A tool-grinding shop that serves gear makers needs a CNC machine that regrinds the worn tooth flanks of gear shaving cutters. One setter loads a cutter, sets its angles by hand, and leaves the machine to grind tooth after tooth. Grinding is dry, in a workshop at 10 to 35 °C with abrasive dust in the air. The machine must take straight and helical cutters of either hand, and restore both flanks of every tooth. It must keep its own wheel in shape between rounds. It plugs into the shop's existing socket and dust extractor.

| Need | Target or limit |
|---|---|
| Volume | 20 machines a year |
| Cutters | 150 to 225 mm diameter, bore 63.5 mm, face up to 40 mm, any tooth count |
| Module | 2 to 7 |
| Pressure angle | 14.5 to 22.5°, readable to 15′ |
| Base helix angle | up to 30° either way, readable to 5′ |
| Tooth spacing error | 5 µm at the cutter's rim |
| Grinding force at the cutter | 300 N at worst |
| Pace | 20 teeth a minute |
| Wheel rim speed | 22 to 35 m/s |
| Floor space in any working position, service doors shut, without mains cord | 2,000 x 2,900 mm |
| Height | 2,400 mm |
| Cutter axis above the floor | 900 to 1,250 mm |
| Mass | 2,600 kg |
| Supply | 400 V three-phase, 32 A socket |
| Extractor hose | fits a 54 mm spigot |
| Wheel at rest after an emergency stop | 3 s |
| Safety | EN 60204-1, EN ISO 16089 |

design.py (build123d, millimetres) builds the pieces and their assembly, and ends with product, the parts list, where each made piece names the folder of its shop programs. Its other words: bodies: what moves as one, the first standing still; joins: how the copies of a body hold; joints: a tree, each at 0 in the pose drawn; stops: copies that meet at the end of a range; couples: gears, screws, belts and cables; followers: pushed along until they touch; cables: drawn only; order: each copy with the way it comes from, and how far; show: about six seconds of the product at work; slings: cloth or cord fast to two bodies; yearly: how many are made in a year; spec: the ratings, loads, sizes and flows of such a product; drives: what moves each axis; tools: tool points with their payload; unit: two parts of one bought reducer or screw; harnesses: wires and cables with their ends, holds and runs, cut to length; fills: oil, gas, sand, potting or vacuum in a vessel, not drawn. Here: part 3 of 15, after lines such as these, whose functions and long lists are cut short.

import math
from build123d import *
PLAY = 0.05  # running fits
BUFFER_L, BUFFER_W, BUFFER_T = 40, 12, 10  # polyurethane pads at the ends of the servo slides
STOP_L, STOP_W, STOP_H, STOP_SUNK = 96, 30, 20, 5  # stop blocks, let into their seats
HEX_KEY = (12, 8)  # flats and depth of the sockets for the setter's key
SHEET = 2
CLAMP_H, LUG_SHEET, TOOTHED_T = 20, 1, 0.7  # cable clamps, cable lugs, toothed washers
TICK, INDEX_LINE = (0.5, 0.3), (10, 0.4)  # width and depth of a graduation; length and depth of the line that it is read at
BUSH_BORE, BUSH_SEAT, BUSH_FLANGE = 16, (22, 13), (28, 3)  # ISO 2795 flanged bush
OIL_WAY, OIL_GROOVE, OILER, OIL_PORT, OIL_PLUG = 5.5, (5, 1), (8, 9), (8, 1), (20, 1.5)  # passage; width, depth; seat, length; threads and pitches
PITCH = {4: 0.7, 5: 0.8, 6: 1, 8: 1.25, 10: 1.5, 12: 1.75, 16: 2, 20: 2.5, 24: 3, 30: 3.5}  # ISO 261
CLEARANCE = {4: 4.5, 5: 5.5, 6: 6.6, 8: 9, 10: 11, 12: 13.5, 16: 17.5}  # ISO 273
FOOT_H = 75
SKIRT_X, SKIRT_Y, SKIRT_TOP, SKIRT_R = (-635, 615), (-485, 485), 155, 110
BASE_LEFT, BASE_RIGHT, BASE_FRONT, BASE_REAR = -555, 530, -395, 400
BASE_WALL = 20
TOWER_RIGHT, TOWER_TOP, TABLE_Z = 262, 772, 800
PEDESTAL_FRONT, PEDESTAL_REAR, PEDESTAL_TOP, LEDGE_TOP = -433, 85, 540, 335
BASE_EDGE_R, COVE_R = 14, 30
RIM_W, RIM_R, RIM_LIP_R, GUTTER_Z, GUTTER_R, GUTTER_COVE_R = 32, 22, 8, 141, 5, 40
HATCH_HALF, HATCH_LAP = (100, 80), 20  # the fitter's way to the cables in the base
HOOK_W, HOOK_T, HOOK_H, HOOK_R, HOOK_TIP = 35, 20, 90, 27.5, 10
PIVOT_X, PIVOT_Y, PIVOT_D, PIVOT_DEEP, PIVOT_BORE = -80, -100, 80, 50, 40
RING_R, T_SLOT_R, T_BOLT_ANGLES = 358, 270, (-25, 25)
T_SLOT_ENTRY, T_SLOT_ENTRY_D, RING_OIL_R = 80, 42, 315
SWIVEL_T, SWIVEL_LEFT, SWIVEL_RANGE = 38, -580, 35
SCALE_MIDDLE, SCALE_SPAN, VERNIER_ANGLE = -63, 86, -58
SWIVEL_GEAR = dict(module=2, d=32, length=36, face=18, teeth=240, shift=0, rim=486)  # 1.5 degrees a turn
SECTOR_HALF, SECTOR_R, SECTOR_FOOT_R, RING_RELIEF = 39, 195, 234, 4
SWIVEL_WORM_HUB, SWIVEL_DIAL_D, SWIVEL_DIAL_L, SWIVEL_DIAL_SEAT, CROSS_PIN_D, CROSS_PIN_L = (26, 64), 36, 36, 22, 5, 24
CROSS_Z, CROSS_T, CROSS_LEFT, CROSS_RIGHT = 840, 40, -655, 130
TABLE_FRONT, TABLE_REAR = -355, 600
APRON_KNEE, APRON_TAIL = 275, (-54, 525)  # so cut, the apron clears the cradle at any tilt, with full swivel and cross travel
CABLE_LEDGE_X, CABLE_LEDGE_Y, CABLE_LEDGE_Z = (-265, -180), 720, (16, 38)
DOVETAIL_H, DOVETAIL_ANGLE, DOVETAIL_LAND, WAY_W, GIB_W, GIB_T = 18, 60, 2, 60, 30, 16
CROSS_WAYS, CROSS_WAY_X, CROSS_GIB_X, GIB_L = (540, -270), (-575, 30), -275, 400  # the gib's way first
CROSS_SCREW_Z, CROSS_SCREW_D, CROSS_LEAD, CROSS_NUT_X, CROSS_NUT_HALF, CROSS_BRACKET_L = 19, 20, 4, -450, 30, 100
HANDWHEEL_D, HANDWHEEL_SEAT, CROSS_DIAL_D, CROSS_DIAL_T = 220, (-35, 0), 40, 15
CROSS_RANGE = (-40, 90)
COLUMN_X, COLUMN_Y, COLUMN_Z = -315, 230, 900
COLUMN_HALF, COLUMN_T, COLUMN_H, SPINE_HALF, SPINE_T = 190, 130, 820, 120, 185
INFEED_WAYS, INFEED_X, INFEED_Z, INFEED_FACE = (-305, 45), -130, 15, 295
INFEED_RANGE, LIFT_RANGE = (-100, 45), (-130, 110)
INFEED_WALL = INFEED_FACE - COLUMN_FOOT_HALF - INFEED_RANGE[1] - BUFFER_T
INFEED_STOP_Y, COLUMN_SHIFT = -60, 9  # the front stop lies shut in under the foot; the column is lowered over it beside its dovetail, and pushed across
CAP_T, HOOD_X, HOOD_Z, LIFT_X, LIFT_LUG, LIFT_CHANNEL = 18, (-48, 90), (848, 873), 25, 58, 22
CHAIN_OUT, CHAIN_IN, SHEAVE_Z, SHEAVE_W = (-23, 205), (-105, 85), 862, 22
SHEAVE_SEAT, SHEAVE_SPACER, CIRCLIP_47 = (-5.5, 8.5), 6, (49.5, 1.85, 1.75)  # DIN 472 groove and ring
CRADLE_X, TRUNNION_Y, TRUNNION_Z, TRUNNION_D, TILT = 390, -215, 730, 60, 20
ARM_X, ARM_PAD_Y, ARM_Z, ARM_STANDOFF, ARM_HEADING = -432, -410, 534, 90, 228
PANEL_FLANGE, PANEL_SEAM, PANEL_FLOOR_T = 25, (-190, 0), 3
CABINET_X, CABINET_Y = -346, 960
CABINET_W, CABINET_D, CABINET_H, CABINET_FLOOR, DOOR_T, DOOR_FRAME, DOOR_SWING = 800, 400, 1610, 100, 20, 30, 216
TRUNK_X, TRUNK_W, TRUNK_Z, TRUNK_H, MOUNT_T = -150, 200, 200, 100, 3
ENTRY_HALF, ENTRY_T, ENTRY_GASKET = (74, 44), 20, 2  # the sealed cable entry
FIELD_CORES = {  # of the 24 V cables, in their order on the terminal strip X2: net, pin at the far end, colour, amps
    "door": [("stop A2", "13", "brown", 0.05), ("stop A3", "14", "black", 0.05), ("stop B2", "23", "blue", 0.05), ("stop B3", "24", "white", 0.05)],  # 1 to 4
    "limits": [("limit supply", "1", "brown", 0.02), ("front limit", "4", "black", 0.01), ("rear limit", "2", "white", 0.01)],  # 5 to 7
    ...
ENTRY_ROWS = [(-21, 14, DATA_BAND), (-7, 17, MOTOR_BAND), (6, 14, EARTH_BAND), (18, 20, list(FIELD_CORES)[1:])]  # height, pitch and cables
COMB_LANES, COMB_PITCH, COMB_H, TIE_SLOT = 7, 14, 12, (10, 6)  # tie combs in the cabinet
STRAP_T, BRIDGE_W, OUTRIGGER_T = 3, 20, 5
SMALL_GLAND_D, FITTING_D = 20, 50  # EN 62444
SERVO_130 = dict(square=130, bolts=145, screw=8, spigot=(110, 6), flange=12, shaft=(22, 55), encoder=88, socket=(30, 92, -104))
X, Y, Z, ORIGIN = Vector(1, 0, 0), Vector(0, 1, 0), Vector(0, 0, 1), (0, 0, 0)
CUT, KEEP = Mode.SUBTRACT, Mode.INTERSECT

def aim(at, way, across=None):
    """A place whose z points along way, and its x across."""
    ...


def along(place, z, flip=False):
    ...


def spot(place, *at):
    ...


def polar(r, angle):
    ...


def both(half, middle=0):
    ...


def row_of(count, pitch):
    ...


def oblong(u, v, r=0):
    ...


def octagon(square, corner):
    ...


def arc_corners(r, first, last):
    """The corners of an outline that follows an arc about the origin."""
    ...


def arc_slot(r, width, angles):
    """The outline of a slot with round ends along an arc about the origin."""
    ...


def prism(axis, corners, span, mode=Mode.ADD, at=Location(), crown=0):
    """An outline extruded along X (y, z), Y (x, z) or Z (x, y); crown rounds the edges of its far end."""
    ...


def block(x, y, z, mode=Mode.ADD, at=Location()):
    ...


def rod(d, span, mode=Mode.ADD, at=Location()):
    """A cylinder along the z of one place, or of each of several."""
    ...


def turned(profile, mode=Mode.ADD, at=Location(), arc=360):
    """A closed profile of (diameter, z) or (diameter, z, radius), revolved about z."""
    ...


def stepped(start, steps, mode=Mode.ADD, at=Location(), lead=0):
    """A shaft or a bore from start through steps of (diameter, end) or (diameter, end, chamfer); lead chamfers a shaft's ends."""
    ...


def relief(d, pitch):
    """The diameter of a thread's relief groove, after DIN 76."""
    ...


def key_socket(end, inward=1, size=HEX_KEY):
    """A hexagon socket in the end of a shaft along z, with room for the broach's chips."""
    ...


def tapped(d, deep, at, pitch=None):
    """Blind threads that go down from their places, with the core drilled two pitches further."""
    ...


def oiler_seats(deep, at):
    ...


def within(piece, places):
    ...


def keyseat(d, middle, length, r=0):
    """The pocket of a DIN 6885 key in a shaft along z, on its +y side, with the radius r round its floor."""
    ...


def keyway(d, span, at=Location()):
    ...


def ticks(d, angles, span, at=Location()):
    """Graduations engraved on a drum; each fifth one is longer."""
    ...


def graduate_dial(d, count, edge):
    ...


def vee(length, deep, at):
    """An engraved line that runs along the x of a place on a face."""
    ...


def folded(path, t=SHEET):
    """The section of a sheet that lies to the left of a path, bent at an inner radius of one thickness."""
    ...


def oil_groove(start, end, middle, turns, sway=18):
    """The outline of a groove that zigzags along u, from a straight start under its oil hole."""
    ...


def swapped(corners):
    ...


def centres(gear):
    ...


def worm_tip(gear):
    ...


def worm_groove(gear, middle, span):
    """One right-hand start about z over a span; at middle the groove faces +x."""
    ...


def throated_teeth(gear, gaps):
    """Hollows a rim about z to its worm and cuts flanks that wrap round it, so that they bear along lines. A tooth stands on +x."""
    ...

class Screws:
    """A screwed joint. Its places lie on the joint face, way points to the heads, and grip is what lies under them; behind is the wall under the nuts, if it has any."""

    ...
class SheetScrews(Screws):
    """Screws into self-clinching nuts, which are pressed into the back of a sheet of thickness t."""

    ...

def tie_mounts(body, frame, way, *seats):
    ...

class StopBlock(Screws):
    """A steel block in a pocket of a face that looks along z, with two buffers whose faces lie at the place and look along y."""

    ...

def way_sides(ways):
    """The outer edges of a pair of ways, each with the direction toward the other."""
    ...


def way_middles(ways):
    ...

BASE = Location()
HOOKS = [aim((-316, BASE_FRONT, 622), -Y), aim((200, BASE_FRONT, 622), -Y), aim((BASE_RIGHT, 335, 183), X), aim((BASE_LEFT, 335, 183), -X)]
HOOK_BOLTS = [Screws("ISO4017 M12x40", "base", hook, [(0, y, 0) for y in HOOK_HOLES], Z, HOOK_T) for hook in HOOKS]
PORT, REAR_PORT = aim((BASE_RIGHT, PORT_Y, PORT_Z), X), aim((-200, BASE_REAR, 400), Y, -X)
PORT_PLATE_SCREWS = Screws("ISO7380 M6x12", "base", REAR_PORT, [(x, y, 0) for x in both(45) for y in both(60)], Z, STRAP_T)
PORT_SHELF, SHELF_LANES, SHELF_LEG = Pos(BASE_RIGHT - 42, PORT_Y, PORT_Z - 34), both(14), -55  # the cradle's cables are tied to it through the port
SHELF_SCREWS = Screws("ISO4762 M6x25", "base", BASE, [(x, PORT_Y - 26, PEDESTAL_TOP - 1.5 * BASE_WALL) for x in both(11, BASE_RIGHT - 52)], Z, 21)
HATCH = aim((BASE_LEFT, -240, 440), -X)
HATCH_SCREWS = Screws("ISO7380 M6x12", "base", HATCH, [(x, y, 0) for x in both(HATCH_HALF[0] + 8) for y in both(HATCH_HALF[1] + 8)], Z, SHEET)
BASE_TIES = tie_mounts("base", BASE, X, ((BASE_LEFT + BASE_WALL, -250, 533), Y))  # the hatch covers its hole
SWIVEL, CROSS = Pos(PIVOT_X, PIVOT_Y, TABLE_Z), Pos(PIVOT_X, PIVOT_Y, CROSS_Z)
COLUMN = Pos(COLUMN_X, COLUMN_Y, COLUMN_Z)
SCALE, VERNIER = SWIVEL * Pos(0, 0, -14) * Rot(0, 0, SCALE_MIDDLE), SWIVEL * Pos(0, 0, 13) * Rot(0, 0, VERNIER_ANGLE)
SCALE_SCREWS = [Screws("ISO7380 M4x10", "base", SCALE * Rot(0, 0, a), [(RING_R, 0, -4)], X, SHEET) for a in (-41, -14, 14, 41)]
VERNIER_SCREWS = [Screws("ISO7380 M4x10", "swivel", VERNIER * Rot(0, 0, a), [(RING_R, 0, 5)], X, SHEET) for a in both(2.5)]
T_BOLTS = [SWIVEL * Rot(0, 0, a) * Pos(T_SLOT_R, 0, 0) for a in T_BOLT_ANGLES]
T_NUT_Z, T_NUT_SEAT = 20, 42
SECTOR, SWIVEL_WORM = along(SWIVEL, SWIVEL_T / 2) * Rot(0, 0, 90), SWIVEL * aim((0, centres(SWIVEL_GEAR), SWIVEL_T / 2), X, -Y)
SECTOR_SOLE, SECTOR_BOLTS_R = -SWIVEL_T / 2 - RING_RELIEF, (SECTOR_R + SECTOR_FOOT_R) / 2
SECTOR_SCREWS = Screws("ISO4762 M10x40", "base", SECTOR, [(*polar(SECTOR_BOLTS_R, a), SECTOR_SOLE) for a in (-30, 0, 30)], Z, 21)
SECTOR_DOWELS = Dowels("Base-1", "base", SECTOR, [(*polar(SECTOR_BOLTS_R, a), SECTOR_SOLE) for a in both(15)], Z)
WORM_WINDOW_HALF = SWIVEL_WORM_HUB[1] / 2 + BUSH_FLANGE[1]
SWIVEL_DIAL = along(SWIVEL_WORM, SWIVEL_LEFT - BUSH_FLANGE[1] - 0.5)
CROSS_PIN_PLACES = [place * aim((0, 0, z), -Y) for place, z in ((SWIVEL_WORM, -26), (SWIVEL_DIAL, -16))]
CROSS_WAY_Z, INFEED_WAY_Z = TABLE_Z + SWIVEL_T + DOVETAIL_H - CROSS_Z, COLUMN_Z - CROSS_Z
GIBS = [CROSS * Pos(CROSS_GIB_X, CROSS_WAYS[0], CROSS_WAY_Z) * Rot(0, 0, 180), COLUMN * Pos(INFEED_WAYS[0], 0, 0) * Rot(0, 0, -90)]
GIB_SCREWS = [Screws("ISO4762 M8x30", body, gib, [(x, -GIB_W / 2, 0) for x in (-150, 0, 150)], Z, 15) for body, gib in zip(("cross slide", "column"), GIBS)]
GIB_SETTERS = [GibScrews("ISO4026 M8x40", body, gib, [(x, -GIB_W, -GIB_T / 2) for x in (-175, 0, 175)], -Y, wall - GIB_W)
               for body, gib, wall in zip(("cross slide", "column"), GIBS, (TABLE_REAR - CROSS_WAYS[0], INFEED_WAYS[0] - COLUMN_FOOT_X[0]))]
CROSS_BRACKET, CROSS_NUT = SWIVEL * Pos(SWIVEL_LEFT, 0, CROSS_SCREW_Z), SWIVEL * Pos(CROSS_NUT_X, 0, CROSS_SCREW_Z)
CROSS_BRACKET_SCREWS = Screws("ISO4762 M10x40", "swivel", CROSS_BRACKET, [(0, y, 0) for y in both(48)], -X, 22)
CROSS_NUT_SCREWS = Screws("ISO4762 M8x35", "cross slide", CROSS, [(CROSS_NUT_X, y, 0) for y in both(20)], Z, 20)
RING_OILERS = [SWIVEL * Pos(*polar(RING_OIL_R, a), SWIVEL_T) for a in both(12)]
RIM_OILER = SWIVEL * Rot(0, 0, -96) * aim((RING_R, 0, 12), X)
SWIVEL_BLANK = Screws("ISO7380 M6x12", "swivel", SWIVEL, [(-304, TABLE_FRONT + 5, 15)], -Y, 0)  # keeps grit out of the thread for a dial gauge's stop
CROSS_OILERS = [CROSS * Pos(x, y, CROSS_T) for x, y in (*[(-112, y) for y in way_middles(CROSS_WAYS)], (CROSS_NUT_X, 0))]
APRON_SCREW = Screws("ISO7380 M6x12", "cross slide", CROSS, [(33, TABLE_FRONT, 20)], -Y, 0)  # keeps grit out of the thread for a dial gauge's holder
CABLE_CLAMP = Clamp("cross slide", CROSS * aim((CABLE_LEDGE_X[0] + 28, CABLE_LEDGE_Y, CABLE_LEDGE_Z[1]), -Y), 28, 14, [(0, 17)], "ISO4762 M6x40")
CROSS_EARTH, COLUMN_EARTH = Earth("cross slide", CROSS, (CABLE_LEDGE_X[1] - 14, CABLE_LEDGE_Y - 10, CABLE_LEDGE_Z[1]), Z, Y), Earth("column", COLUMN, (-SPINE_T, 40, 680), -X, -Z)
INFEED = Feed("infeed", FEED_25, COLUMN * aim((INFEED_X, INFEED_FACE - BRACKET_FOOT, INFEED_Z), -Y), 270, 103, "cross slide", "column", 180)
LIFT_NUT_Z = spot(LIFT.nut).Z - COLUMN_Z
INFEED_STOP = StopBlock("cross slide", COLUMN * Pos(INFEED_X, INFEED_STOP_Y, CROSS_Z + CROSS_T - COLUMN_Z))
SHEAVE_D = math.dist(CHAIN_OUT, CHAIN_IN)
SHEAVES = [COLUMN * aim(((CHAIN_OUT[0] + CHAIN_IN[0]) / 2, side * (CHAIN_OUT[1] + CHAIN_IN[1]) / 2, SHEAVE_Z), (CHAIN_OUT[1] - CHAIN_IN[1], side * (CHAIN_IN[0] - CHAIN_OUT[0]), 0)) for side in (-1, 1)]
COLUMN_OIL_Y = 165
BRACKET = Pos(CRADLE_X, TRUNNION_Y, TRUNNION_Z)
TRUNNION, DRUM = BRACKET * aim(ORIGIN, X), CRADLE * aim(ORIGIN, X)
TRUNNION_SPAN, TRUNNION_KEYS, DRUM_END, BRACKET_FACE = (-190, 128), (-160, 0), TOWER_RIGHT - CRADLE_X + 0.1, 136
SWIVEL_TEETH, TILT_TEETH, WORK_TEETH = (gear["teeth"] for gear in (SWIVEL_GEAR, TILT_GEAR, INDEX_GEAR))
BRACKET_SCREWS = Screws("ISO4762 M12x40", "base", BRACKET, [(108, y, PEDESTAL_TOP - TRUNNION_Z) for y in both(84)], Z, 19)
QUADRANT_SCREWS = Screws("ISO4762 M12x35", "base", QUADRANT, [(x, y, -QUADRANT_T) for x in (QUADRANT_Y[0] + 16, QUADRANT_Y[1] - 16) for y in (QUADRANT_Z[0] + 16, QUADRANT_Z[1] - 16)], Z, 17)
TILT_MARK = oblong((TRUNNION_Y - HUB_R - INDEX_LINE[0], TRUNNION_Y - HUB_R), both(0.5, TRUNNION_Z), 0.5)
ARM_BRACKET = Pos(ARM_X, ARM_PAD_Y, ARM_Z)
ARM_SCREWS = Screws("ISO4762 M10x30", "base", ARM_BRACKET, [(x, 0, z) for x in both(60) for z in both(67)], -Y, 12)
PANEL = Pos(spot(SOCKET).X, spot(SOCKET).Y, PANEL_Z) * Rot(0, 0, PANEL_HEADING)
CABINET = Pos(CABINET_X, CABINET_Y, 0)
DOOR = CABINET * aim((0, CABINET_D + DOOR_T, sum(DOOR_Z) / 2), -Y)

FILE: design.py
CABINET_BLANKS = Screws("ISO7380 M6x12", "base", CABINET, [(CABINET_W / 2, CABINET_D - 18, z) for z in (810, 960)], X, 0, SHEET)  # they shut spare holes
MOUNT = CABINET * aim((0, 25, 950), Y, -X)
STUDS = [MOUNT * Pos(x, y, -MOUNT_T) for x in both(330) for y in both(560)]
MOUNT_SCREWS = Screws("ISO4762 M8x16", "base", MOUNT, [spot(MOUNT.inverse() * stud) for stud in STUDS], Z, MOUNT_T)
DRIVE_SIZES = {"Servo drive": (80, 180, 180), "Dresser drive": (40, 168, 170), "Inverter": (105, 143, 158)}
FIN_PITCH, FIN_GAP, FIN_ROOT, FIN_H = 10, 7, 10, 50
DRIVE_PLACES = {"Servo drive": [MOUNT * Pos(x, 380, 0) for x in (-260, -160, -60, 40)], "Dresser drive": [MOUNT * Pos(125, 380, 0)], "Inverter": [MOUNT * Pos(235, 380, 0)]}
DRIVE_SCREWS = {name: [Screws("ISO4762 M4x12", "base", p, [(0, y, 0) for y in both(DRIVE_SIZES[name][1] / 2 - 6)], Z, 5) for p in places] for name, places in DRIVE_PLACES.items()}
BRAKE_RESISTOR, RESISTOR_SIZE = MOUNT * Pos(200, 535, 0), (165, 40, 20)
RESISTOR_SCREWS = Screws("ISO7380 M4x10", "base", BRAKE_RESISTOR, [(x, 0, 0) for x in both(RESISTOR_SIZE[0] / 2 - 7)], Z, SHEET)
DIN_RAILS = [MOUNT * Pos(0, y, 0) for y in (80, -150, -400)]
DIN_RAIL_SCREWS = [Screws("ISO7380 M5x10", "base", rail, [(x, 0, 0) for x in (-280, 0, 280)], Z, 1) for rail in DIN_RAILS]
TRUNK, TRUNK_L = Pos(TRUNK_X, BASE_REAR, TRUNK_Z), CABINET_Y - BASE_REAR
TRUNK_SCREWS = [Screws("ISO4762 M8x16", "base", TRUNK, [(x, 0, TRUNK_H / 2) for x in both(85)], Y, SHEET), Screws("ISO4762 M8x16", "base", TRUNK, [(x, TRUNK_L, TRUNK_H / 2) for x in both(85)], -Y, SHEET, SHEET)]
TRUNK_LID_SCREWS = [SheetScrews("Trunk-1", "base", TRUNK, [(side * TRUNK_W / 2, y, TRUNK_H - 12) for y in both(200, TRUNK_L / 2)], side * X, SHEET) for side in (-1, 1)]
MOUTH_HALF, MOUTH_R = (60, 30), 15
TRUNK_MOUTH = oblong(both(MOUTH_HALF[0]), both(MOUTH_HALF[1], TRUNK_H / 2), MOUTH_R)
MAINS_GLAND = CABINET * aim((-CABINET_W / 2, 60, 220), -X)
MAINS_PLUG = CABINET * aim((-CABINET_W / 2 - 110, 290, 38), -Y)
CABINET_FEET = [CABINET * Pos(x, CABINET_D / 2, 0) for x in both(CABINET_W / 2 - SHEET - 30)]
ANCHOR_HOLES, BLANK_D = [Pos(0, y) for y in both(CABINET_D / 2 - 50)], 32
FLOOR_BLANKS = [along(foot * hole, CABINET_FLOOR) for foot in CABINET_FEET for hole in ANCHOR_HOLES]  # a socket reaches the floor anchors through their holes
DUCT_W, DUCT_H, DUCT_L, DUCT_PITCH, DUCT_ROWS, DUCT_X = 40, 60, 600, 20, (205, -35, -275), -322
DUCTS = [MOUNT * Pos(0, y, 0) for y in DUCT_ROWS]
RISERS = [MOUNT * Pos(side * DUCT_X, DUCT_ROWS[1], 0) * Rot(0, 0, side * 90) for side in (1, -1)]  # for 400 V and for 24 V
DUCT_SCREWS = [Screws("ISO7380 M4x10", "base", duct, [(x, 0, 0) for x in both(250)], Z, SHEET) for duct in DUCTS + RISERS]
EARTH_BAR, EARTH_BAR_HALF, EARTH_WAYS = MOUNT * Pos(70, -520, 0), 100, row_of(11, 15)
EARTH_BAR_SCREWS = Screws("ISO4762 M6x20", "base", EARTH_BAR, [(x, 0, 0) for x in both(EARTH_BAR_HALF - 10)], Z, 10 + TOOTHED_T, MOUNT_T)
EARTH_STUDS = [("Cabinet shell-1", "base", CABINET * aim((-200, SHEET, 300), Y)), ("Cabinet door-1", "door", DOOR * Pos(70 - CABINET_W / 2, -380, SHEET) * Rot(0, 0, 90)),
               *[("Panel floor-1", "panel", PANEL * Pos(130, y, PANEL_FLOOR_T) * Rot(0, 0, 180)) for y in (20, 70)], ("Cabinet shell-1", "base", CABINET * aim((SHEET - CABINET_W / 2, CABINET_D - 60, 700), X, -Z))]
EARTH_NUTS = [Screws.count("ISO4032 M6", body, along(stud, 2 + TOOTHED_T)) for _, body, stud in EARTH_STUDS]
EARTH_STACK = ("Earth stud", "Ring lug", "Toothed washer")
BASE_EARTH = Screws("ISO4762 M6x16", "base", TRUNK, [(-80, 0, 82)], Y, SHEET + LUG_SHEET + TOOTHED_T)
BASE_GROMMET, CABLE_ENTRY = (TRUNK * aim((0, y + SHEET, TRUNK_H / 2), Y, -X) for y in (0, TRUNK_L))  # the entry seals on the inside of the cabinet's wall
ENTRY_SCREWS = Screws("ISO4762 M5x16", "base", CABLE_ENTRY, [(x, y, ENTRY_GASKET) for x in both(ENTRY_HALF[0] - 7) for y in both(ENTRY_HALF[1] - 7)], -Z, ENTRY_GASKET + 2 * SHEET)
ENTRY_HOLES = {name: (x, y) for y, pitch, names in ENTRY_ROWS for name, x in zip(names, row_of(len(names), pitch))}
TRUNK_BRIDGE, TRUNK_BRIDGE_H, TRUNK_LANES = TRUNK * aim((0, 90, SHEET), Z, Y), 28, {"Work head": -42, "Cradle": -19, "Column": 11, "Panel": 40}
INSIDE_X, INSIDE_Y = CABINET_W / 2 - SHEET, [z - spot(MOUNT).Z for z in (CABINET_FLOOR, CABINET_H - SHEET)]
WALL_COMB_ROWS, MOTOR_BAND_Z, DATA_BAND_Z = (-460, -60, 340), 58, 174  # motor cables go up one wall and encoder cables up the other
MOTOR_COMBS = [*[("Cabinet shell-1", MOUNT * aim((-INSIDE_X, y, MOTOR_BAND_Z), X, Y)) for y in WALL_COMB_ROWS], *[("Cabinet roof-1", MOUNT * aim((x, INSIDE_Y[1], MOTOR_BAND_Z), -Y, X)) for x in (-260, -50)]]
DATA_COMBS = [("Cabinet floor-1", MOUNT * aim((120, INSIDE_Y[0], DATA_BAND_Z), Y, X)), *[("Cabinet shell-1", MOUNT * aim((INSIDE_X, y, DATA_BAND_Z), -X, Y)) for y in WALL_COMB_ROWS],
              *[("Cabinet roof-1", MOUNT * aim((x, INSIDE_Y[1], DATA_BAND_Z), -Y, -X)) for x in (260, -50)]]
COMBS = MOTOR_COMBS + DATA_COMBS

# Clamps of the devices on the rails: those above, those below, their pitch and their bore. A slash begins the next tier, and a bar the next bunch of wires.
BREAKER_SIZE, BREAKER_CLAMPS, BLOCK_PITCH, BLOCK_SIZE, CLAMP_TIERS, CLAMP_DEEP = (53.4, 85, 68, 45, 44), ("1 3 5/1b 3b 5b", "2 4 6/2b 4b 6b", 17.8, 6), 6.2, (47.7, 42, 33, 31.5), (18, 32), 12
STRIP = [name for name, cores in FIELD_CORES.items() for _ in cores]
STRIP_CLAMPS = ["|".join(" ".join(f"{k}{side}" for k, other in enumerate(STRIP, 1) if other == name) for name in FIELD_CORES) for side in ("", "a")]

RAIL_DEVICES = {  # title, sizes, grams, clamps, and the rail and place of each label
    "Breaker": ("circuit breaker 3-pole C25, 400 V, twin clamps", BREAKER_SIZE, 204, BREAKER_CLAMPS, {"Q1": (0, -180 - BREAKER_SIZE[0])}),
    "Small breaker": ("circuit breaker 3-pole C6, 400 V, twin clamps", BREAKER_SIZE, 204, BREAKER_CLAMPS, {"Q2": (0, -180), "Q3": (0, -180 + BREAKER_SIZE[0])}),
    "Servo breaker": ("circuit breaker 3-pole C13, 400 V, twin clamps", BREAKER_SIZE, 204, BREAKER_CLAMPS, {"Q4": (0, 60 - BREAKER_SIZE[0]), "Q5": (0, 60)}),
    "Wheel breaker": ("circuit breaker 3-pole C6, 400 V, twin clamps", BREAKER_SIZE, 204, BREAKER_CLAMPS, {"Q6": (0, 60 + BREAKER_SIZE[0])}),
    "Control breaker": ("circuit breaker 1-pole C6, 24 V, twin clamps", (BREAKER_CLAMPS[2], *BREAKER_SIZE[1:]), 68, ("1/1b", "2/2b", *BREAKER_CLAMPS[2:]), {f"F{k}": (1, 80 + x) for k, x in enumerate(row_of(3, BREAKER_CLAMPS[2]), 1)}),
    "Contactor": ("contactor 25 A, 400 V, with mirror contact, coil 24 V", (45, 85, 97, 51, 68), 254, ("1 3 5/21 A1", "2 4 6/22 A2", 12, 5), {"K1": (0, -60), "K2": (1, -60)}),
    "Power supply": ("DIN rail power supply 24 V 480 W, three-phase input", (85, 125, 128, 110, 100), 1500, ("PE L1 L2 L3", "P1 P2 M1 M2", 9, 5), {"G1": (1, -200)}),
    "Safety relay": ("safety relay 24 V, two channels, instant and 3 s off-delayed contacts", (22.5, 100, 115, 80, 95), 193, ("13 23 37 47/A1 S33 S34", "14 24 38 48/A2 S12 S22", 5, 3), {"K5": (1, 280)}),
    "IO module": ("bus input and output module 24 V, with four sensor supplies limited to 0.5 A", (110, 100, 75, 70, 55), 599, ("24V 0V", "Q1 Q2 V1 I1|V2 I2 I3 V3|V4 I4 I5 I6", 5, 3), {"A1": (0, 220)}),
    "Interface relay": ("plug-in relay with socket, one changeover 10 A, coil 24 V", (15.8, 78, 64, 30, 34), 55, ("A1 A2", "12 11 14", 5, 3), {"K3": (1, 220), "K4": (1, 240)}),
    "Mains filter": ("mains filter three-phase 30 A, 400 V", (50, 150, 85, 100, 45), 700, ("U V W", "L1 L2 L3|PE", 10, 5), {"Z1": (1, 0)}),
    "Distribution block": ("distribution block, 12 bridged clamps 4 mm2, 32 A", (6 * BLOCK_PITCH, *BLOCK_SIZE), 50, ("1 2 3 4 5 6", "7 8 9 10 11 12", BLOCK_PITCH, 4), {"X3": (1, 140), "X4": (1, 180)}),
    "Terminal strip": (f"{len(STRIP)} terminal blocks 4 mm2, 400 V 32 A", (len(STRIP) * BLOCK_PITCH, *BLOCK_SIZE), 218, (*STRIP_CLAMPS, BLOCK_PITCH, 4), {"X2": (2, -180)}),
    "Earth terminals": ("10 earth terminal blocks 6 mm2, joined by the rail", (82, *BLOCK_SIZE), 220, ("1 2 3|4 5 6 7|8 9 10", "1a 2a 3a 4a 5a 6a 7a 8a 9a 10a", 8.2, 5), {"X5": (2, 80)}),
    "Mains terminals": ("3 terminal blocks 10 mm2, 1000 V 57 A, with warning covers", (30.6, *BLOCK_SIZE), 55, ("1 2 3", "1a 2a 3a", 10.2, 6), {"X1": (2, 240)})}
DEVICES = {label: (name, k, *at) for name, device in RAIL_DEVICES.items() for k, (label, at) in enumerate(device[4].items(), 1)}
STRIP_BUNCHES = {name: DEVICES["X2"][3] + (STRIP.index(name) + (len(cores) - len(STRIP)) / 2) * BLOCK_PITCH for name, cores in FIELD_CORES.items()}
*STRIP_TIES, CORD_TIE = tie_mounts("base", MOUNT, Z, *[((x, -530, 0), Y) for x in STRIP_BUNCHES.values()], ((DEVICES["X1"][3], -570, 0), Y))
DOOR_TIES = tie_mounts("base", MOUNT, Z, *[((DUCT_X, y, 0), Y) for y in (400, -440)])
PLATE_TIES = [*STRIP_TIES, CORD_TIE, *DOOR_TIES]
MAIN_SWITCH_SIZE, CONTACT_BLOCK_SIZE = (SHEET, 52, 70), (2 * SHEET, 30, 43)  # wall, side and depth
MAIN_SWITCH_CLAMPS = {pin: aim((0, side * MAIN_SWITCH_SIZE[1] / 2, z - 45), side * Y, Z) for side, pins in ((-1, "135"), (1, "246")) for pin, z in zip(pins, row_of(3, 14))}
CONTACT_CLAMPS = [aim((x, CONTACT_BLOCK_SIZE[1] / 2, -38), Y) for x in row_of(4, 7)]
COOLER_SOCKET = ("pluggable 7.62 4", aim((50, -142, -10), -Z, Y))
CNC_SOCKETS = {name: (plug, aim((x, -100, -70), -Z)) for name, plug, x in (("buttons", "pluggable 3.81 4", -90), ("supply", "pluggable 5.08 2", -40), ("bus", "RJ45", 30))}
CNC_STUD = aim((90, -100, -70), -Z, -Y)


# ---------------------------------------------------------------- Base

def base_storeys(inset):
    """Plans and tops of the ledge, the pedestal and the tower, at an inset from the outer walls."""
    left, right, front, rear, bulge = BASE_LEFT + inset, BASE_RIGHT - inset, BASE_FRONT + inset, BASE_REAR - inset, PEDESTAL_FRONT + inset
    nose = [(318 + inset / 2, front, 50 + inset), (368 + inset / 2, bulge, 60 - inset), (right, bulge, 85 - inset)]
    return [([(left, front, 40 - inset), *nose, (right, rear, 40 - inset), (left, rear, 40 - inset)], LEDGE_TOP - inset),
            ([(150, front, 20), *nose, (right, PEDESTAL_REAR - inset, 30 - inset), (150, PEDESTAL_REAR - inset, 20)], PEDESTAL_TOP - 1.5 * inset),
            ([(left, front, 40 - inset), (TOWER_RIGHT - inset, front, BASE_EDGE_R), (TOWER_RIGHT - inset, rear, 40 - inset), (left, rear, 40 - inset)], TOWER_TOP - inset)]


T_SLOT = [(2 * T_SLOT_R + side * w, z) for side in (-1, 1) for w, z in ((18, 0), (18, -18), (32, -18), (32, -30))[::-side]]  # DIN 650 T-slot 18
RING_GROOVES = [T_SLOT, oblong((240, 2 * SECTOR_FOOT_R + 2), (-RING_RELIEF, 0)), oblong(both(OIL_GROOVE[0], 2 * RING_OIL_R), (-OIL_GROOVE[1], 0))]  # with the relief and the oil groove


def skirt_plan(inset):
    return oblong(*[(low + inset, high - inset) for low, high in (SKIRT_X, SKIRT_Y)], SKIRT_R - inset)


def inner_edges(piece, z):
    """The edges round the opening in a level face."""
    return piece.faces().filter_by(Plane.XY).filter_by_position(Axis.Z, *both(1, z))[0].inner_wires()[0].edges()


def skirt_rim():
    with BuildPart() as rim:
        prism("Z", skirt_plan(0), (FOOT_H, SKIRT_TOP), crown=RIM_R)
        prism("Z", skirt_plan(RIM_W), (SKIRT_TOP, GUTTER_Z), CUT, crown=GUTTER_R)
        fillet(inner_edges(rim, SKIRT_TOP), RIM_LIP_R)
    return rim.part


def base_casting():
    (ledge, pedestal, tower), rim = base_storeys(0), skirt_rim()
    with BuildPart() as base:
        prism("Z", skirt_plan(RIM_LIP_R), (FOOT_H, GUTTER_Z))
        prism("Z", ledge[0], (GUTTER_Z, ledge[1]), crown=BASE_EDGE_R)
        fillet(inner_edges(base, GUTTER_Z), GUTTER_COVE_R)  # the walls sweep down into the gutter
        add(rim)
        rod(70, (-10, 45), CUT, [aim((-25, SKIRT_Y[0], GUTTER_Z + 37), Y), aim((SKIRT_X[1], -262, GUTTER_Z + 39), -X)])  # gutter outlets
        prism("Z", pedestal[0], (ledge[1] - BASE_EDGE_R, pedestal[1]), crown=BASE_EDGE_R)
        prism("Z", tower[0], (ledge[1] - BASE_EDGE_R, tower[1]))
        turned([(2 * COVE_R, BASE_FRONT, BASE_EDGE_R), (5 * COVE_R, BASE_FRONT), (5 * COVE_R, PEDESTAL_REAR), (2 * COVE_R, PEDESTAL_REAR, BASE_EDGE_R)],
               at=aim((TOWER_RIGHT + COVE_R, 0, PEDESTAL_TOP + COVE_R), Y, -Z), arc=90)  # the pedestal's rolled edge sweeps up into the tower's
        prism("Z", oblong((BASE_LEFT, PIVOT_X - 100), (BASE_FRONT - 18, BASE_REAR), 40), (TOWER_TOP - 24, TABLE_Z))  # scraped pad under the column
        rod(2 * RING_R, (TOWER_TOP - TABLE_Z, 0), at=SWIVEL)
        block((TOWER_RIGHT, BASE_RIGHT), SKIRT_Y, (TOWER_TOP - 1, TABLE_Z), CUT)
        prism("Y", oblong(both(88, ARM_X), both(95, ARM_Z), 10), (BASE_FRONT + 15, ARM_PAD_Y), crown=4)
        for plan, top in base_storeys(BASE_WALL):
            prism("Z", plan, (FOOT_H, top), CUT)
        for x, y in ((both(400), (SKIRT_Y[0] + BASE_WALL, SKIRT_Y[1] - BASE_WALL)), ((SKIRT_X[0] + BASE_WALL, SKIRT_X[1] - BASE_WALL), (-220, 280))):
            block(x, y, (FOOT_H, SKIRT_TOP - 38), CUT)
        for axis, middle, span in (("X", PIVOT_X, (BASE_FRONT, BASE_REAR)), ("Y", PIVOT_Y, (BASE_LEFT, TOWER_RIGHT))):  # arched ribs
            a, b = span[0] + 10, span[1] - 10
            prism(axis, [(a, 120), (a + 110, 120), (a + 110, 560, 120), (b - 110, 560, 120), (b - 110, 120), (b, 120), (b, TOWER_TOP - 5), (a, TOWER_TOP - 5)], both(8, middle))
        prism("X", [(-55, -55, 50), (55, -55, 50), (55, 30), (-55, 30)], (TRUNNION_SPAN[0], DRUM_END - 5), at=BRACKET)
        rod(2 * PIVOT_D, (-80, 0), at=SWIVEL)
        rod(PIVOT_BORE, (-80, 0), CUT, SWIVEL)
        turned(oblong(both(40, 2 * T_SLOT_R), (-62, -30), 10), at=SWIVEL)  # rib under the T-slot
        rod(44, (-45, -10), at=BRACKET_SCREWS.on(BASE))
        for port in (PORT, REAR_PORT):
            prism("Z", oblong(both(40), both(55), 39), (-BASE_WALL - 1, 1), CUT, port)
        prism("Y", TRUNK_MOUTH, (-BASE_WALL - 1, 1), CUT, TRUNK)
        rod(44, (0, 40), CUT, ARM_BRACKET * aim(ORIGIN, Y))
        prism("Z", oblong(*map(both, HATCH_HALF), 30), (-BASE_WALL - 1, 1), CUT, HATCH)
    return base.part


def make_base():
    casting = base_casting()
    with BuildPart() as base:
        add(casting)
        rod(PIVOT_D, (-PIVOT_DEEP, 0), CUT, SWIVEL)
        for groove in RING_GROOVES:
            turned(groove, CUT, SWIVEL)
        rod(T_SLOT_ENTRY_D, (T_SLOT[3][1], 0), CUT, SWIVEL * Pos(*polar(T_SLOT_R, T_SLOT_ENTRY)))
        rod(TRUNNION_D + PLAY, (TRUNNION_SPAN[0], DRUM_END), CUT, TRUNNION)
        keyway(TRUNNION_D, (TRUNNION_SPAN[0], DRUM_END), TRUNNION)
        prism("X", TILT_MARK, (TOWER_RIGHT - INDEX_LINE[1], TOWER_RIGHT), CUT)
        for screws in (*HOOK_BOLTS, QUADRANT_SCREWS, TRUNK_SCREWS[0], BASE_EARTH, PORT_PLATE_SCREWS, HATCH_SCREWS, *BASE_TIES):
            rod(screws.d, (-BASE_WALL, 0), CUT, screws.on(BASE))
        SHELF_SCREWS.clear(BASE, BASE_WALL)
        for screws in (*SCALE_SCREWS, SECTOR_SCREWS, BRACKET_SCREWS, ARM_SCREWS):
            screws.tap(BASE)
        SECTOR_DOWELS.ream(BASE)
    return base.part


def make_port_plate():
    with BuildPart() as plate:
        prism("Z", oblong(both(56), both(71), 10), (0, STRAP_T))
        rod(FITTING_D + 0.5, (0, STRAP_T), CUT)
        PORT_PLATE_SCREWS.clear(REAR_PORT)
    return plate.part


def make_base_hatch():
    with BuildPart() as hatch:
        prism("Z", oblong(*[both(half + HATCH_LAP) for half in HATCH_HALF], 12), (0, SHEET))
        HATCH_SCREWS.clear(HATCH)
    return hatch.part


def tie_slots(rows, span, width=TIE_SLOT[1]):
    """Slots across y; a cable tie goes round the bar between two of them."""
    for y in rows:
        prism("Z", oblong(both(TIE_SLOT[0] / 2), both(width / 2, y), 1.5), span, CUT)


def make_port_shelf():
    roof = spot(SHELF_SCREWS.on(PORT_SHELF)[0]).Z
    with BuildPart() as shelf:
        prism("X", folded([(-14, roof), (SHELF_LEG, roof), (SHELF_LEG, -STRAP_T), (32, -STRAP_T)], STRAP_T), (-32, 12))
        tie_slots([y for lane in SHELF_LANES for y in both(8, lane)], (-STRAP_T, 0), 4)
        SHELF_SCREWS.tap_through(PORT_SHELF)
    return shelf.part


def make_hook():
    inner, outer = both(HOOK_T / 2, HOOK_R)
    tip, reach = HOOK_H - HOOK_TIP, 2 * outer
    with BuildPart() as hook:
        prism("X", [(0, 0), (HOOK_H + outer, 0, outer), (HOOK_H + outer, reach, outer), (tip, reach), (tip, reach - HOOK_T), (HOOK_H + inner, reach - HOOK_T, inner), (HOOK_H + inner, HOOK_T, inner), (0, HOOK_T)], both(HOOK_W / 2))
        HOOK_BOLTS[0].clear(HOOKS[0])
    return hook.part


# ---------------------------------------------------------------- Tables

CROSS_STOPS = [CROSS_NUT_X + end + travel for end, travel in zip(both(CROSS_NUT_HALF), CROSS_RANGE)]
CROSS_NUT_ROOM = oblong((SWIVEL_LEFT - 20, CROSS_STOPS[1]), both(CROSS_NUT_HALF + 2), 10)
UNDERCUT = 1 / math.tan(math.radians(DOVETAIL_ANGLE))
TABLE_WAYS, TABLE_WAY_Y = [x + COLUMN_X - PIVOT_X for x in INFEED_WAYS], (TABLE_FRONT + 8, TABLE_REAR - 8)


def way_bars(ways, floor, top):
    """The sections of a pair of ways as they are cast."""
    return [oblong((edge - 3 * inward, edge + inward * WAY_W), (floor, top)) for edge, inward in way_sides(ways)]


def undercuts(ways, floor, top):
    """What the dovetail cutter takes from their outer flanks; it leaves a land at the edge."""
    flank = [(-3, floor), (-3, top + 1), (DOVETAIL_LAND * UNDERCUT, top + 1), (DOVETAIL_LAND * UNDERCUT, top - DOVETAIL_LAND), ((top - floor) * UNDERCUT, floor)]
    return [[(edge + inward * u, z) for u, z in flank] for edge, inward in way_sides(ways)]


def dovetail_grooves(ways, top, room=2):
    """The first groove takes the gib, the second bears on its way and has room behind it."""
    sections = oblong((-GIB_W, WAY_W + 2), (-DOVETAIL_H, 0)), [(UNDERCUT - PLAY, -1), (UNDERCUT - PLAY, 0), (WAY_W + room, 0), (WAY_W + room, -DOVETAIL_H), (DOVETAIL_H * UNDERCUT - PLAY, -DOVETAIL_H)]
    return [[(edge + inward * u, top + z) for u, z, *_ in section] for (edge, inward), section in zip(way_sides(ways), sections)]


def make_pivot():
    with BuildPart() as pivot:
        stepped(-PIVOT_DEEP, [(PIVOT_D + 0.06, 0), (PIVOT_D - PLAY, SWIVEL_T - 2)], lead=2)
        rod(PIVOT_BORE, (-PIVOT_DEEP, SWIVEL_T), CUT)
    return pivot.part


def make_t_bolt():  # DIN 787
    with BuildPart() as bolt:
        prism("Z", octagon(28, 4), (-28, -18))
        stepped(-20, [(16, SWIVEL_T - 1)], lead=1)
    return bolt.part


SCALE_HALF, VERNIER_SPAN = 12, 8
SCALE_TICKS, VERNIER_TICKS = (range(-40, 41), (SCALE_HALF, 2)), ([0.8 * (k - 2.5) for k in range(6)], (-SCALE_HALF, -3))  # degrees and fifths


def scale_strip(span, marks, screws, place):
    with BuildPart() as strip:
        turned(oblong((2 * RING_R, 2 * (RING_R + SHEET)), both(SCALE_HALF)), at=Rot(0, 0, -span / 2), arc=span)
        ticks(2 * (RING_R + SHEET), *marks)
        for screw in screws:
            rod(CLEARANCE[screw.d], (-1, 3), CUT, screw.on(place))
    return strip.part


def make_swivel_scale():
    return scale_strip(SCALE_SPAN, SCALE_TICKS, SCALE_SCREWS, SCALE)


def make_vernier():
    return scale_strip(VERNIER_SPAN, VERNIER_TICKS, VERNIER_SCREWS, VERNIER)


SECTOR_RIM_R, SECTOR_TOP = SWIVEL_GEAR["rim"] / 2, SWIVEL_GEAR["face"] / 2
SECTOR_GAPS = range(*both(round(SECTOR_HALF * SWIVEL_TEETH / 360)))
SECTOR_ROOM = arc_slot((SECTOR_R + SECTOR_RIM_R) / 2, SECTOR_RIM_R - SECTOR_R + 4, both(SECTOR_HALF + SWIVEL_RANGE, 90)), SWIVEL_T / 2 + SECTOR_TOP + 1
WORM_WINDOW = oblong(both(WORM_WINDOW_HALF), both(26, centres(SWIVEL_GEAR)), 6.5)
SWIVEL_SHAFT_SPAN = (spot(SWIVEL_WORM.inverse() * SWIVEL_DIAL).Z - SWIVEL_DIAL_SEAT, WORM_WINDOW_HALF + BUSH_SEAT[1])
SWIVEL_BORE = (SWIVEL_LEFT, SWIVEL_SHAFT_SPAN[1] + 8)
SWIVEL_MARK = oblong(both(INDEX_LINE[0] / 2, centres(SWIVEL_GEAR) - (SWIVEL_DIAL_D + INDEX_LINE[0]) / 2), both(0.5, SWIVEL_T / 2), 0.5)
SWIVEL_TICKS = 30 * 360 // SWIVEL_TEETH  # two minutes of arc each


def sector_plan(r):
    ends = [[(*polar(at, a), 0) for at in (SECTOR_R, r)] for a in both(SECTOR_HALF)]
    return [*ends[0], *arc_corners(r, *both(SECTOR_HALF)), *ends[1][::-1], *arc_corners(SECTOR_R, SECTOR_HALF, -SECTOR_HALF)]


def make_swivel_sector():
    with BuildPart() as sector:
        prism("Z", sector_plan(SECTOR_FOOT_R), (SECTOR_SOLE, -SECTOR_TOP))
        prism("Z", sector_plan(SECTOR_RIM_R), both(SECTOR_TOP))
        SECTOR_SCREWS.clear(SECTOR, 11)
        SECTOR_DOWELS.ream(SECTOR, True)
        throated_teeth(SWIVEL_GEAR, SECTOR_GAPS)
    return sector.part


def make_swivel_worm():
    (hub, length), span = SWIVEL_WORM_HUB, both(SWIVEL_GEAR["length"] / 2)
    with BuildPart() as worm:
        stepped((PLAY - length) / 2, [(hub, span[0]), (worm_tip(SWIVEL_GEAR), span[1]), (hub, (length - PLAY) / 2)], lead=0.5)
        rod(BUSH_BORE, both(length / 2), CUT)
        rod(CROSS_PIN_D, both(hub), CUT, SWIVEL_WORM.inverse() * CROSS_PIN_PLACES[0])
        worm_groove(SWIVEL_GEAR, 0, span)
    return worm.part


def make_swivel_shaft():
    with BuildPart() as shaft:
        rod(BUSH_BORE, SWIVEL_SHAFT_SPAN)
        rod(CROSS_PIN_D, both(BUSH_BORE), CUT, within(SWIVEL_WORM, CROSS_PIN_PLACES))
    return shaft.part


def make_swivel_dial():
    with BuildPart() as dial:
        stepped(-SWIVEL_DIAL_L, [(SWIVEL_WORM_HUB[0], -10), (SWIVEL_DIAL_D, 0)], lead=0.5)
        rod(BUSH_BORE, (-SWIVEL_DIAL_SEAT - 1, 0), CUT)
        key_socket(-SWIVEL_DIAL_L, size=(HEX_KEY[0], SWIVEL_DIAL_L - SWIVEL_DIAL_SEAT))
        rod(CROSS_PIN_D, both(SWIVEL_DIAL_D), CUT, SWIVEL_DIAL.inverse() * CROSS_PIN_PLACES[1])
        graduate_dial(SWIVEL_DIAL_D, SWIVEL_TICKS, 0)
    return dial.part


def swivel_casting():
    with BuildPart() as plate:
        prism("Z", [(SWIVEL_LEFT, TABLE_FRONT + 5, 12), (0, TABLE_FRONT + 5), (0, 0), polar(RING_R - 22, 50), (0, TABLE_REAR, 60), (SWIVEL_LEFT, TABLE_REAR, 12)], (0, SWIVEL_T))
        rod(2 * (RING_R - 22), (0, SWIVEL_T))
        turned(oblong((400, 2 * RING_R), (0, SWIVEL_T)), at=Rot(0, 0, -105), arc=VERNIER_ANGLE + VERNIER_SPAN / 2 + 105)  # lip over the scale
        for bar in way_bars(CROSS_WAYS, SWIVEL_T, SWIVEL_T + DOVETAIL_H):
            prism("X", bar, CROSS_WAY_X)
    return plate.part


def make_swivel_plate():
    casting = swivel_casting()
    with BuildPart() as plate:
        add(casting)
        for undercut in undercuts(CROSS_WAYS, SWIVEL_T, SWIVEL_T + DOVETAIL_H):
            prism("X", undercut, CROSS_WAY_X, CUT)
        rod(PIVOT_D, (0, SWIVEL_T), CUT)
        for window in (CROSS_NUT_ROOM, WORM_WINDOW):
            prism("Z", window, (0, SWIVEL_T), CUT)
        prism("Z", SECTOR_ROOM[0], (0, SECTOR_ROOM[1]), CUT)
        rod(BUSH_SEAT[0], SWIVEL_BORE, CUT, SWIVEL.inverse() * SWIVEL_WORM)
        prism("X", SWIVEL_MARK, (SWIVEL_LEFT, SWIVEL_LEFT + INDEX_LINE[1]), CUT)
        rod(CLEARANCE[16], (0, SWIVEL_T), CUT, within(SWIVEL, T_BOLTS))
        rod(T_NUT_SEAT, (T_NUT_Z, SWIVEL_T), CUT, within(SWIVEL, T_BOLTS))
        oiler_seats(SWIVEL_T, within(SWIVEL, RING_OILERS))
        tapped(16, 24, [Pos(x, y, SWIVEL_T) for x, y in ((-480, -140), (-480, 400), (120, 80))])  # for eye bolts
        oiler_seats(RING_R - RING_OIL_R + 4, SWIVEL.inverse() * RIM_OILER)
        rod(CLEARANCE[4], (0, SWIVEL_T), CUT, SWIVEL.inverse() * RIM_OILER * aim((0, 0, RING_OIL_R - RING_R), -Y))  # down to the ring's oil groove
        for screws in (*VERNIER_SCREWS, CROSS_BRACKET_SCREWS, SWIVEL_BLANK):
            screws.tap(SWIVEL)
    return plate.part


CROSS_OIL_GROOVES = [oil_groove(spot(oiler).X, -510, spot(oiler).Y, 6) for oiler in within(CROSS, CROSS_OILERS[:2])]


def cross_casting():
    nose = [(CROSS_RIGHT, TABLE_FRONT, 45), (CROSS_RIGHT, APRON_KNEE, 120), (*APRON_TAIL, 60), (APRON_TAIL[0], TABLE_REAR, 17)]
    half = SERVO_130["square"] / 2
    with BuildPart() as slide:
        prism("Z", [(CROSS_LEFT, TABLE_FRONT, 15), (-66, TABLE_FRONT), (-66, TABLE_REAR), (CROSS_LEFT, TABLE_REAR, 15)], (0, CROSS_T), crown=5)
        prism("Y", [(CROSS_LEFT - 1, CROSS_T - 12), (CROSS_LEFT + 100, CROSS_T + 1), (CROSS_LEFT - 1, CROSS_T + 1)], (TABLE_FRONT, TABLE_REAR), CUT)
        prism("Z", [(-92, TABLE_FRONT, 20), *nose, (-92, TABLE_REAR, 20)], (0, CROSS_T + 10), crown=16)  # apron
        for bar in way_bars(TABLE_WAYS, CROSS_T, INFEED_WAY_Z):
            prism("Y", bar, TABLE_WAY_Y)
        prism("Y", [(-half, -INFEED_WAY_Z), (half, -INFEED_WAY_Z), (half, INFEED_Z + half, 12), (-half, INFEED_Z + half, 12)],
              (INFEED_FACE - INFEED_WALL, INFEED_FACE), at=CROSS.inverse() * COLUMN * Pos(INFEED_X, 0, 0))  # wall of the infeed drive
        prism("Z", oblong(CABLE_LEDGE_X, (TABLE_REAR - 12, CABLE_LEDGE_Y + CLAMP_H / 2), 4), CABLE_LEDGE_Z)  # holds the cables out beyond the base
        for y, right in (((-170, -50), 50), ((50, 230), 50), ((260, 440), -20)):  # cored from below
            prism("Z", oblong((CROSS_LEFT + 110, right), y, 25), (0, 16), CUT, crown=6)
        prism("Y", oblong((-365, -135), (-10, 24), 6), (TABLE_FRONT, TABLE_FRONT + 40), CUT)  # hand hold
    return slide.part


def make_cross_slide():
    casting = cross_casting()
    with BuildPart() as slide:
        add(casting)
        for undercut in undercuts(TABLE_WAYS, CROSS_T, INFEED_WAY_Z):
            prism("Y", undercut, TABLE_WAY_Y, CUT)
        for groove, oil in zip(dovetail_grooves(CROSS_WAYS, CROSS_WAY_Z), CROSS_OIL_GROOVES):
            prism("X", groove, (CROSS_LEFT, CROSS_RIGHT), CUT)
            prism("Z", oil, (CROSS_WAY_Z, CROSS_WAY_Z + OIL_GROOVE[1]), CUT)
        INFEED.bracket_seat(CROSS, INFEED_WALL)
        INFEED_STOP.seat(CROSS)
        oiler_seats(CROSS_T, within(CROSS, CROSS_OILERS))
        tapped(16, 24, [Pos(x, 245, CROSS_T) for x in (-440, -160)])  # for eye bolts
        GIB_SCREWS[0].clear(CROSS, 30)
        CROSS_NUT_SCREWS.clear(CROSS, 20)
        for screws in (INFEED_STOP, GIB_SETTERS[0], CABLE_CLAMP.screws, CROSS_EARTH, APRON_SCREW):
            screws.tap(CROSS)
    return slide.part


GIB_NOSE = (GIB_T - DOVETAIL_LAND) * UNDERCUT - PLAY

GIB_SECTION = [(-GIB_W, 0), (-PLAY, 0), (GIB_NOSE, DOVETAIL_LAND - GIB_T), (GIB_NOSE, -GIB_T), (-GIB_W, -GIB_T)]


def make_gib():
    with BuildPart() as gib:
        prism("X", GIB_SECTION, both(GIB_L / 2))
        GIB_SCREWS[0].tap_through(GIBS[0])
    return gib.part


def make_cross_bracket():
    nose, foot = CROSS_DIAL_T + BUSH_FLANGE[1] - CROSS_BRACKET_L, -CROSS_BRACKET_SCREWS.grip
    with BuildPart() as bracket:
        prism("Z", [(0, -62), (0, 62), (foot, 62, 4), (foot, 22, 12), (nose, 22, 4), (nose, -22, 4), (foot, -22, 12), (foot, -62, 4)], both(CROSS_SCREW_Z - 1))
        rod(BUSH_SEAT[0], (nose, 0), CUT, aim(ORIGIN, X))
        vee(*INDEX_LINE, Pos(nose, 0, CROSS_SCREW_Z - 1))
        CROSS_BRACKET_SCREWS.clear(CROSS_BRACKET)
    return bracket.part


CROSS_COLLAR = (CROSS_BRACKET_L + BUSH_FLANGE[1] + PLAY, CROSS_BRACKET_L + CROSS_STOPS[0] - SWIVEL_LEFT)
CROSS_THREAD = (CROSS_COLLAR[1] + 2 * CROSS_LEAD, CROSS_BRACKET_L + CROSS_STOPS[1] - SWIVEL_LEFT - 2)
HANDWHEEL_THREAD = (HANDWHEEL_SEAT[0] - 14, HANDWHEEL_SEAT[0] - 1)


def make_cross_screw():  # Tr20x4
    with BuildPart() as screw:
        stepped(HANDWHEEL_THREAD[0], [(12, HANDWHEEL_THREAD[1]), (relief(12, PITCH[12]), HANDWHEEL_THREAD[1] + 4), (14, CROSS_DIAL_T), (BUSH_BORE, CROSS_COLLAR[0]), (BUSH_FLANGE[0], CROSS_COLLAR[1]),
                                      (CROSS_SCREW_D - CROSS_LEAD - 1, CROSS_THREAD[0]), (CROSS_SCREW_D, CROSS_THREAD[1])], lead=1.5)
        keyseat(14, -17, 20)
    return screw.part


CROSS_DIAL_TICKS = 10 * CROSS_LEAD  # tenths of a millimetre


def make_cross_dial():
    with BuildPart() as dial:
        stepped(0, [(CROSS_DIAL_D, CROSS_DIAL_T)], lead=0.5)
        rod(14, (0, CROSS_DIAL_T), CUT)
        graduate_dial(CROSS_DIAL_D, CROSS_DIAL_TICKS, CROSS_DIAL_T)
    return dial.part


def make_cross_nut():
    top = CROSS_Z - TABLE_Z - CROSS_SCREW_Z
    with BuildPart() as nut:
        prism("Z", oblong(both(CROSS_NUT_HALF), both(CROSS_NUT_HALF), 10), (1 - CROSS_SCREW_Z, top))
        rod(CROSS_SCREW_D, both(CROSS_NUT_HALF), CUT, aim(ORIGIN, X))
        rod(OIL_WAY, (0, top), CUT)
        CROSS_NUT_SCREWS.tap(CROSS_NUT)
    return nut.part


def clamp_block(clamp):
    with BuildPart() as half:
        prism("Z", oblong(both(clamp.half), (-clamp.t, 0), 2), both(CLAMP_H / 2))
        for x, d in clamp.lanes:
            rod(d, both(CLAMP_H / 2), CUT, Pos(x, 0, 0))
        clamp.screws.clear(clamp.place)
    return half.part


def clamp_plate(clamp):
    with BuildPart() as plate:
        prism("Y", oblong(both(clamp.half), both(CLAMP_H / 2), 2), (clamp.t, clamp.t + SHEET))
        clamp.screws.clear(clamp.place)
    return plate.part


def make_cable_clamp():
    return clamp_block(CABLE_CLAMP)


def make_clamp_plate():
    return clamp_plate(CABLE_CLAMP)


def make_stop_block():
    with BuildPart() as stop:
        prism("Z", StopBlock.PLAN, (0, STOP_SUNK + STOP_H))
        INFEED_STOP.clear(INFEED_STOP.place, STOP_H)
    return stop.part


def make_buffer():
    with BuildPart() as pad:
        prism("Z", oblong(both(BUFFER_L / 2), both(BUFFER_W / 2), 2), (-BUFFER_T, 0))
    return pad.part


# ---------------------------------------------------------------- Column

LIFT_NUT_ROOM = oblong(both(52), (LIFT_NUT_Z - LIFT_LUG + LIFT_RANGE[0] - BUFFER_T, COLUMN_H + 20), 10)  # its floor carries the lower buffers
COLUMN_OIL_GROOVES = [swapped(oil_groove(COLUMN_OIL_Y, -180, x, 6)) for x in way_middles(INFEED_WAYS)]
COLUMN_GROOVES = dovetail_grooves(INFEED_WAYS, 0, COLUMN_SHIFT + 1)
STOP_ROOM, STOP_ROOM_TOP = oblong(both(STOP_L / 2 + COLUMN_SHIFT + 3, INFEED_X), (INFEED_STOP_Y - BUFFER_T - STOP_W - INFEED_RANGE[1] - 10, INFEED_STOP_Y - INFEED_RANGE[0]), 12), 2  # its rear wall meets the buffers
SHEAVE_LUG = SHEAVE_SEAT[1] + SHEAVE_SPACER
SHEAVE_THREAD, SHEAVE_PIN_HEAD, SHEAVE_PIN_FLATS = (SHEAVE_LUG - 3, 35), (-34, -22), 27


def sheave_rooms(piece):
    rod(SHEAVE_D + 24, both(SHEAVE_W / 2 + 2), CUT, within(piece, SHEAVES))


def column_plan(face, inset, r):
    half, spine, corner = COLUMN_HALF - inset, SPINE_HALF - inset, 6 * (inset > 0)
    return [(face, -half, corner), (face, half, corner), (inset - COLUMN_T, half, corner), (inset - COLUMN_T, spine, r / 2), (inset - SPINE_T, spine, r),
            (inset - SPINE_T, -spine, r), (inset - COLUMN_T, -spine, r / 2), (inset - COLUMN_T, -half, corner)]
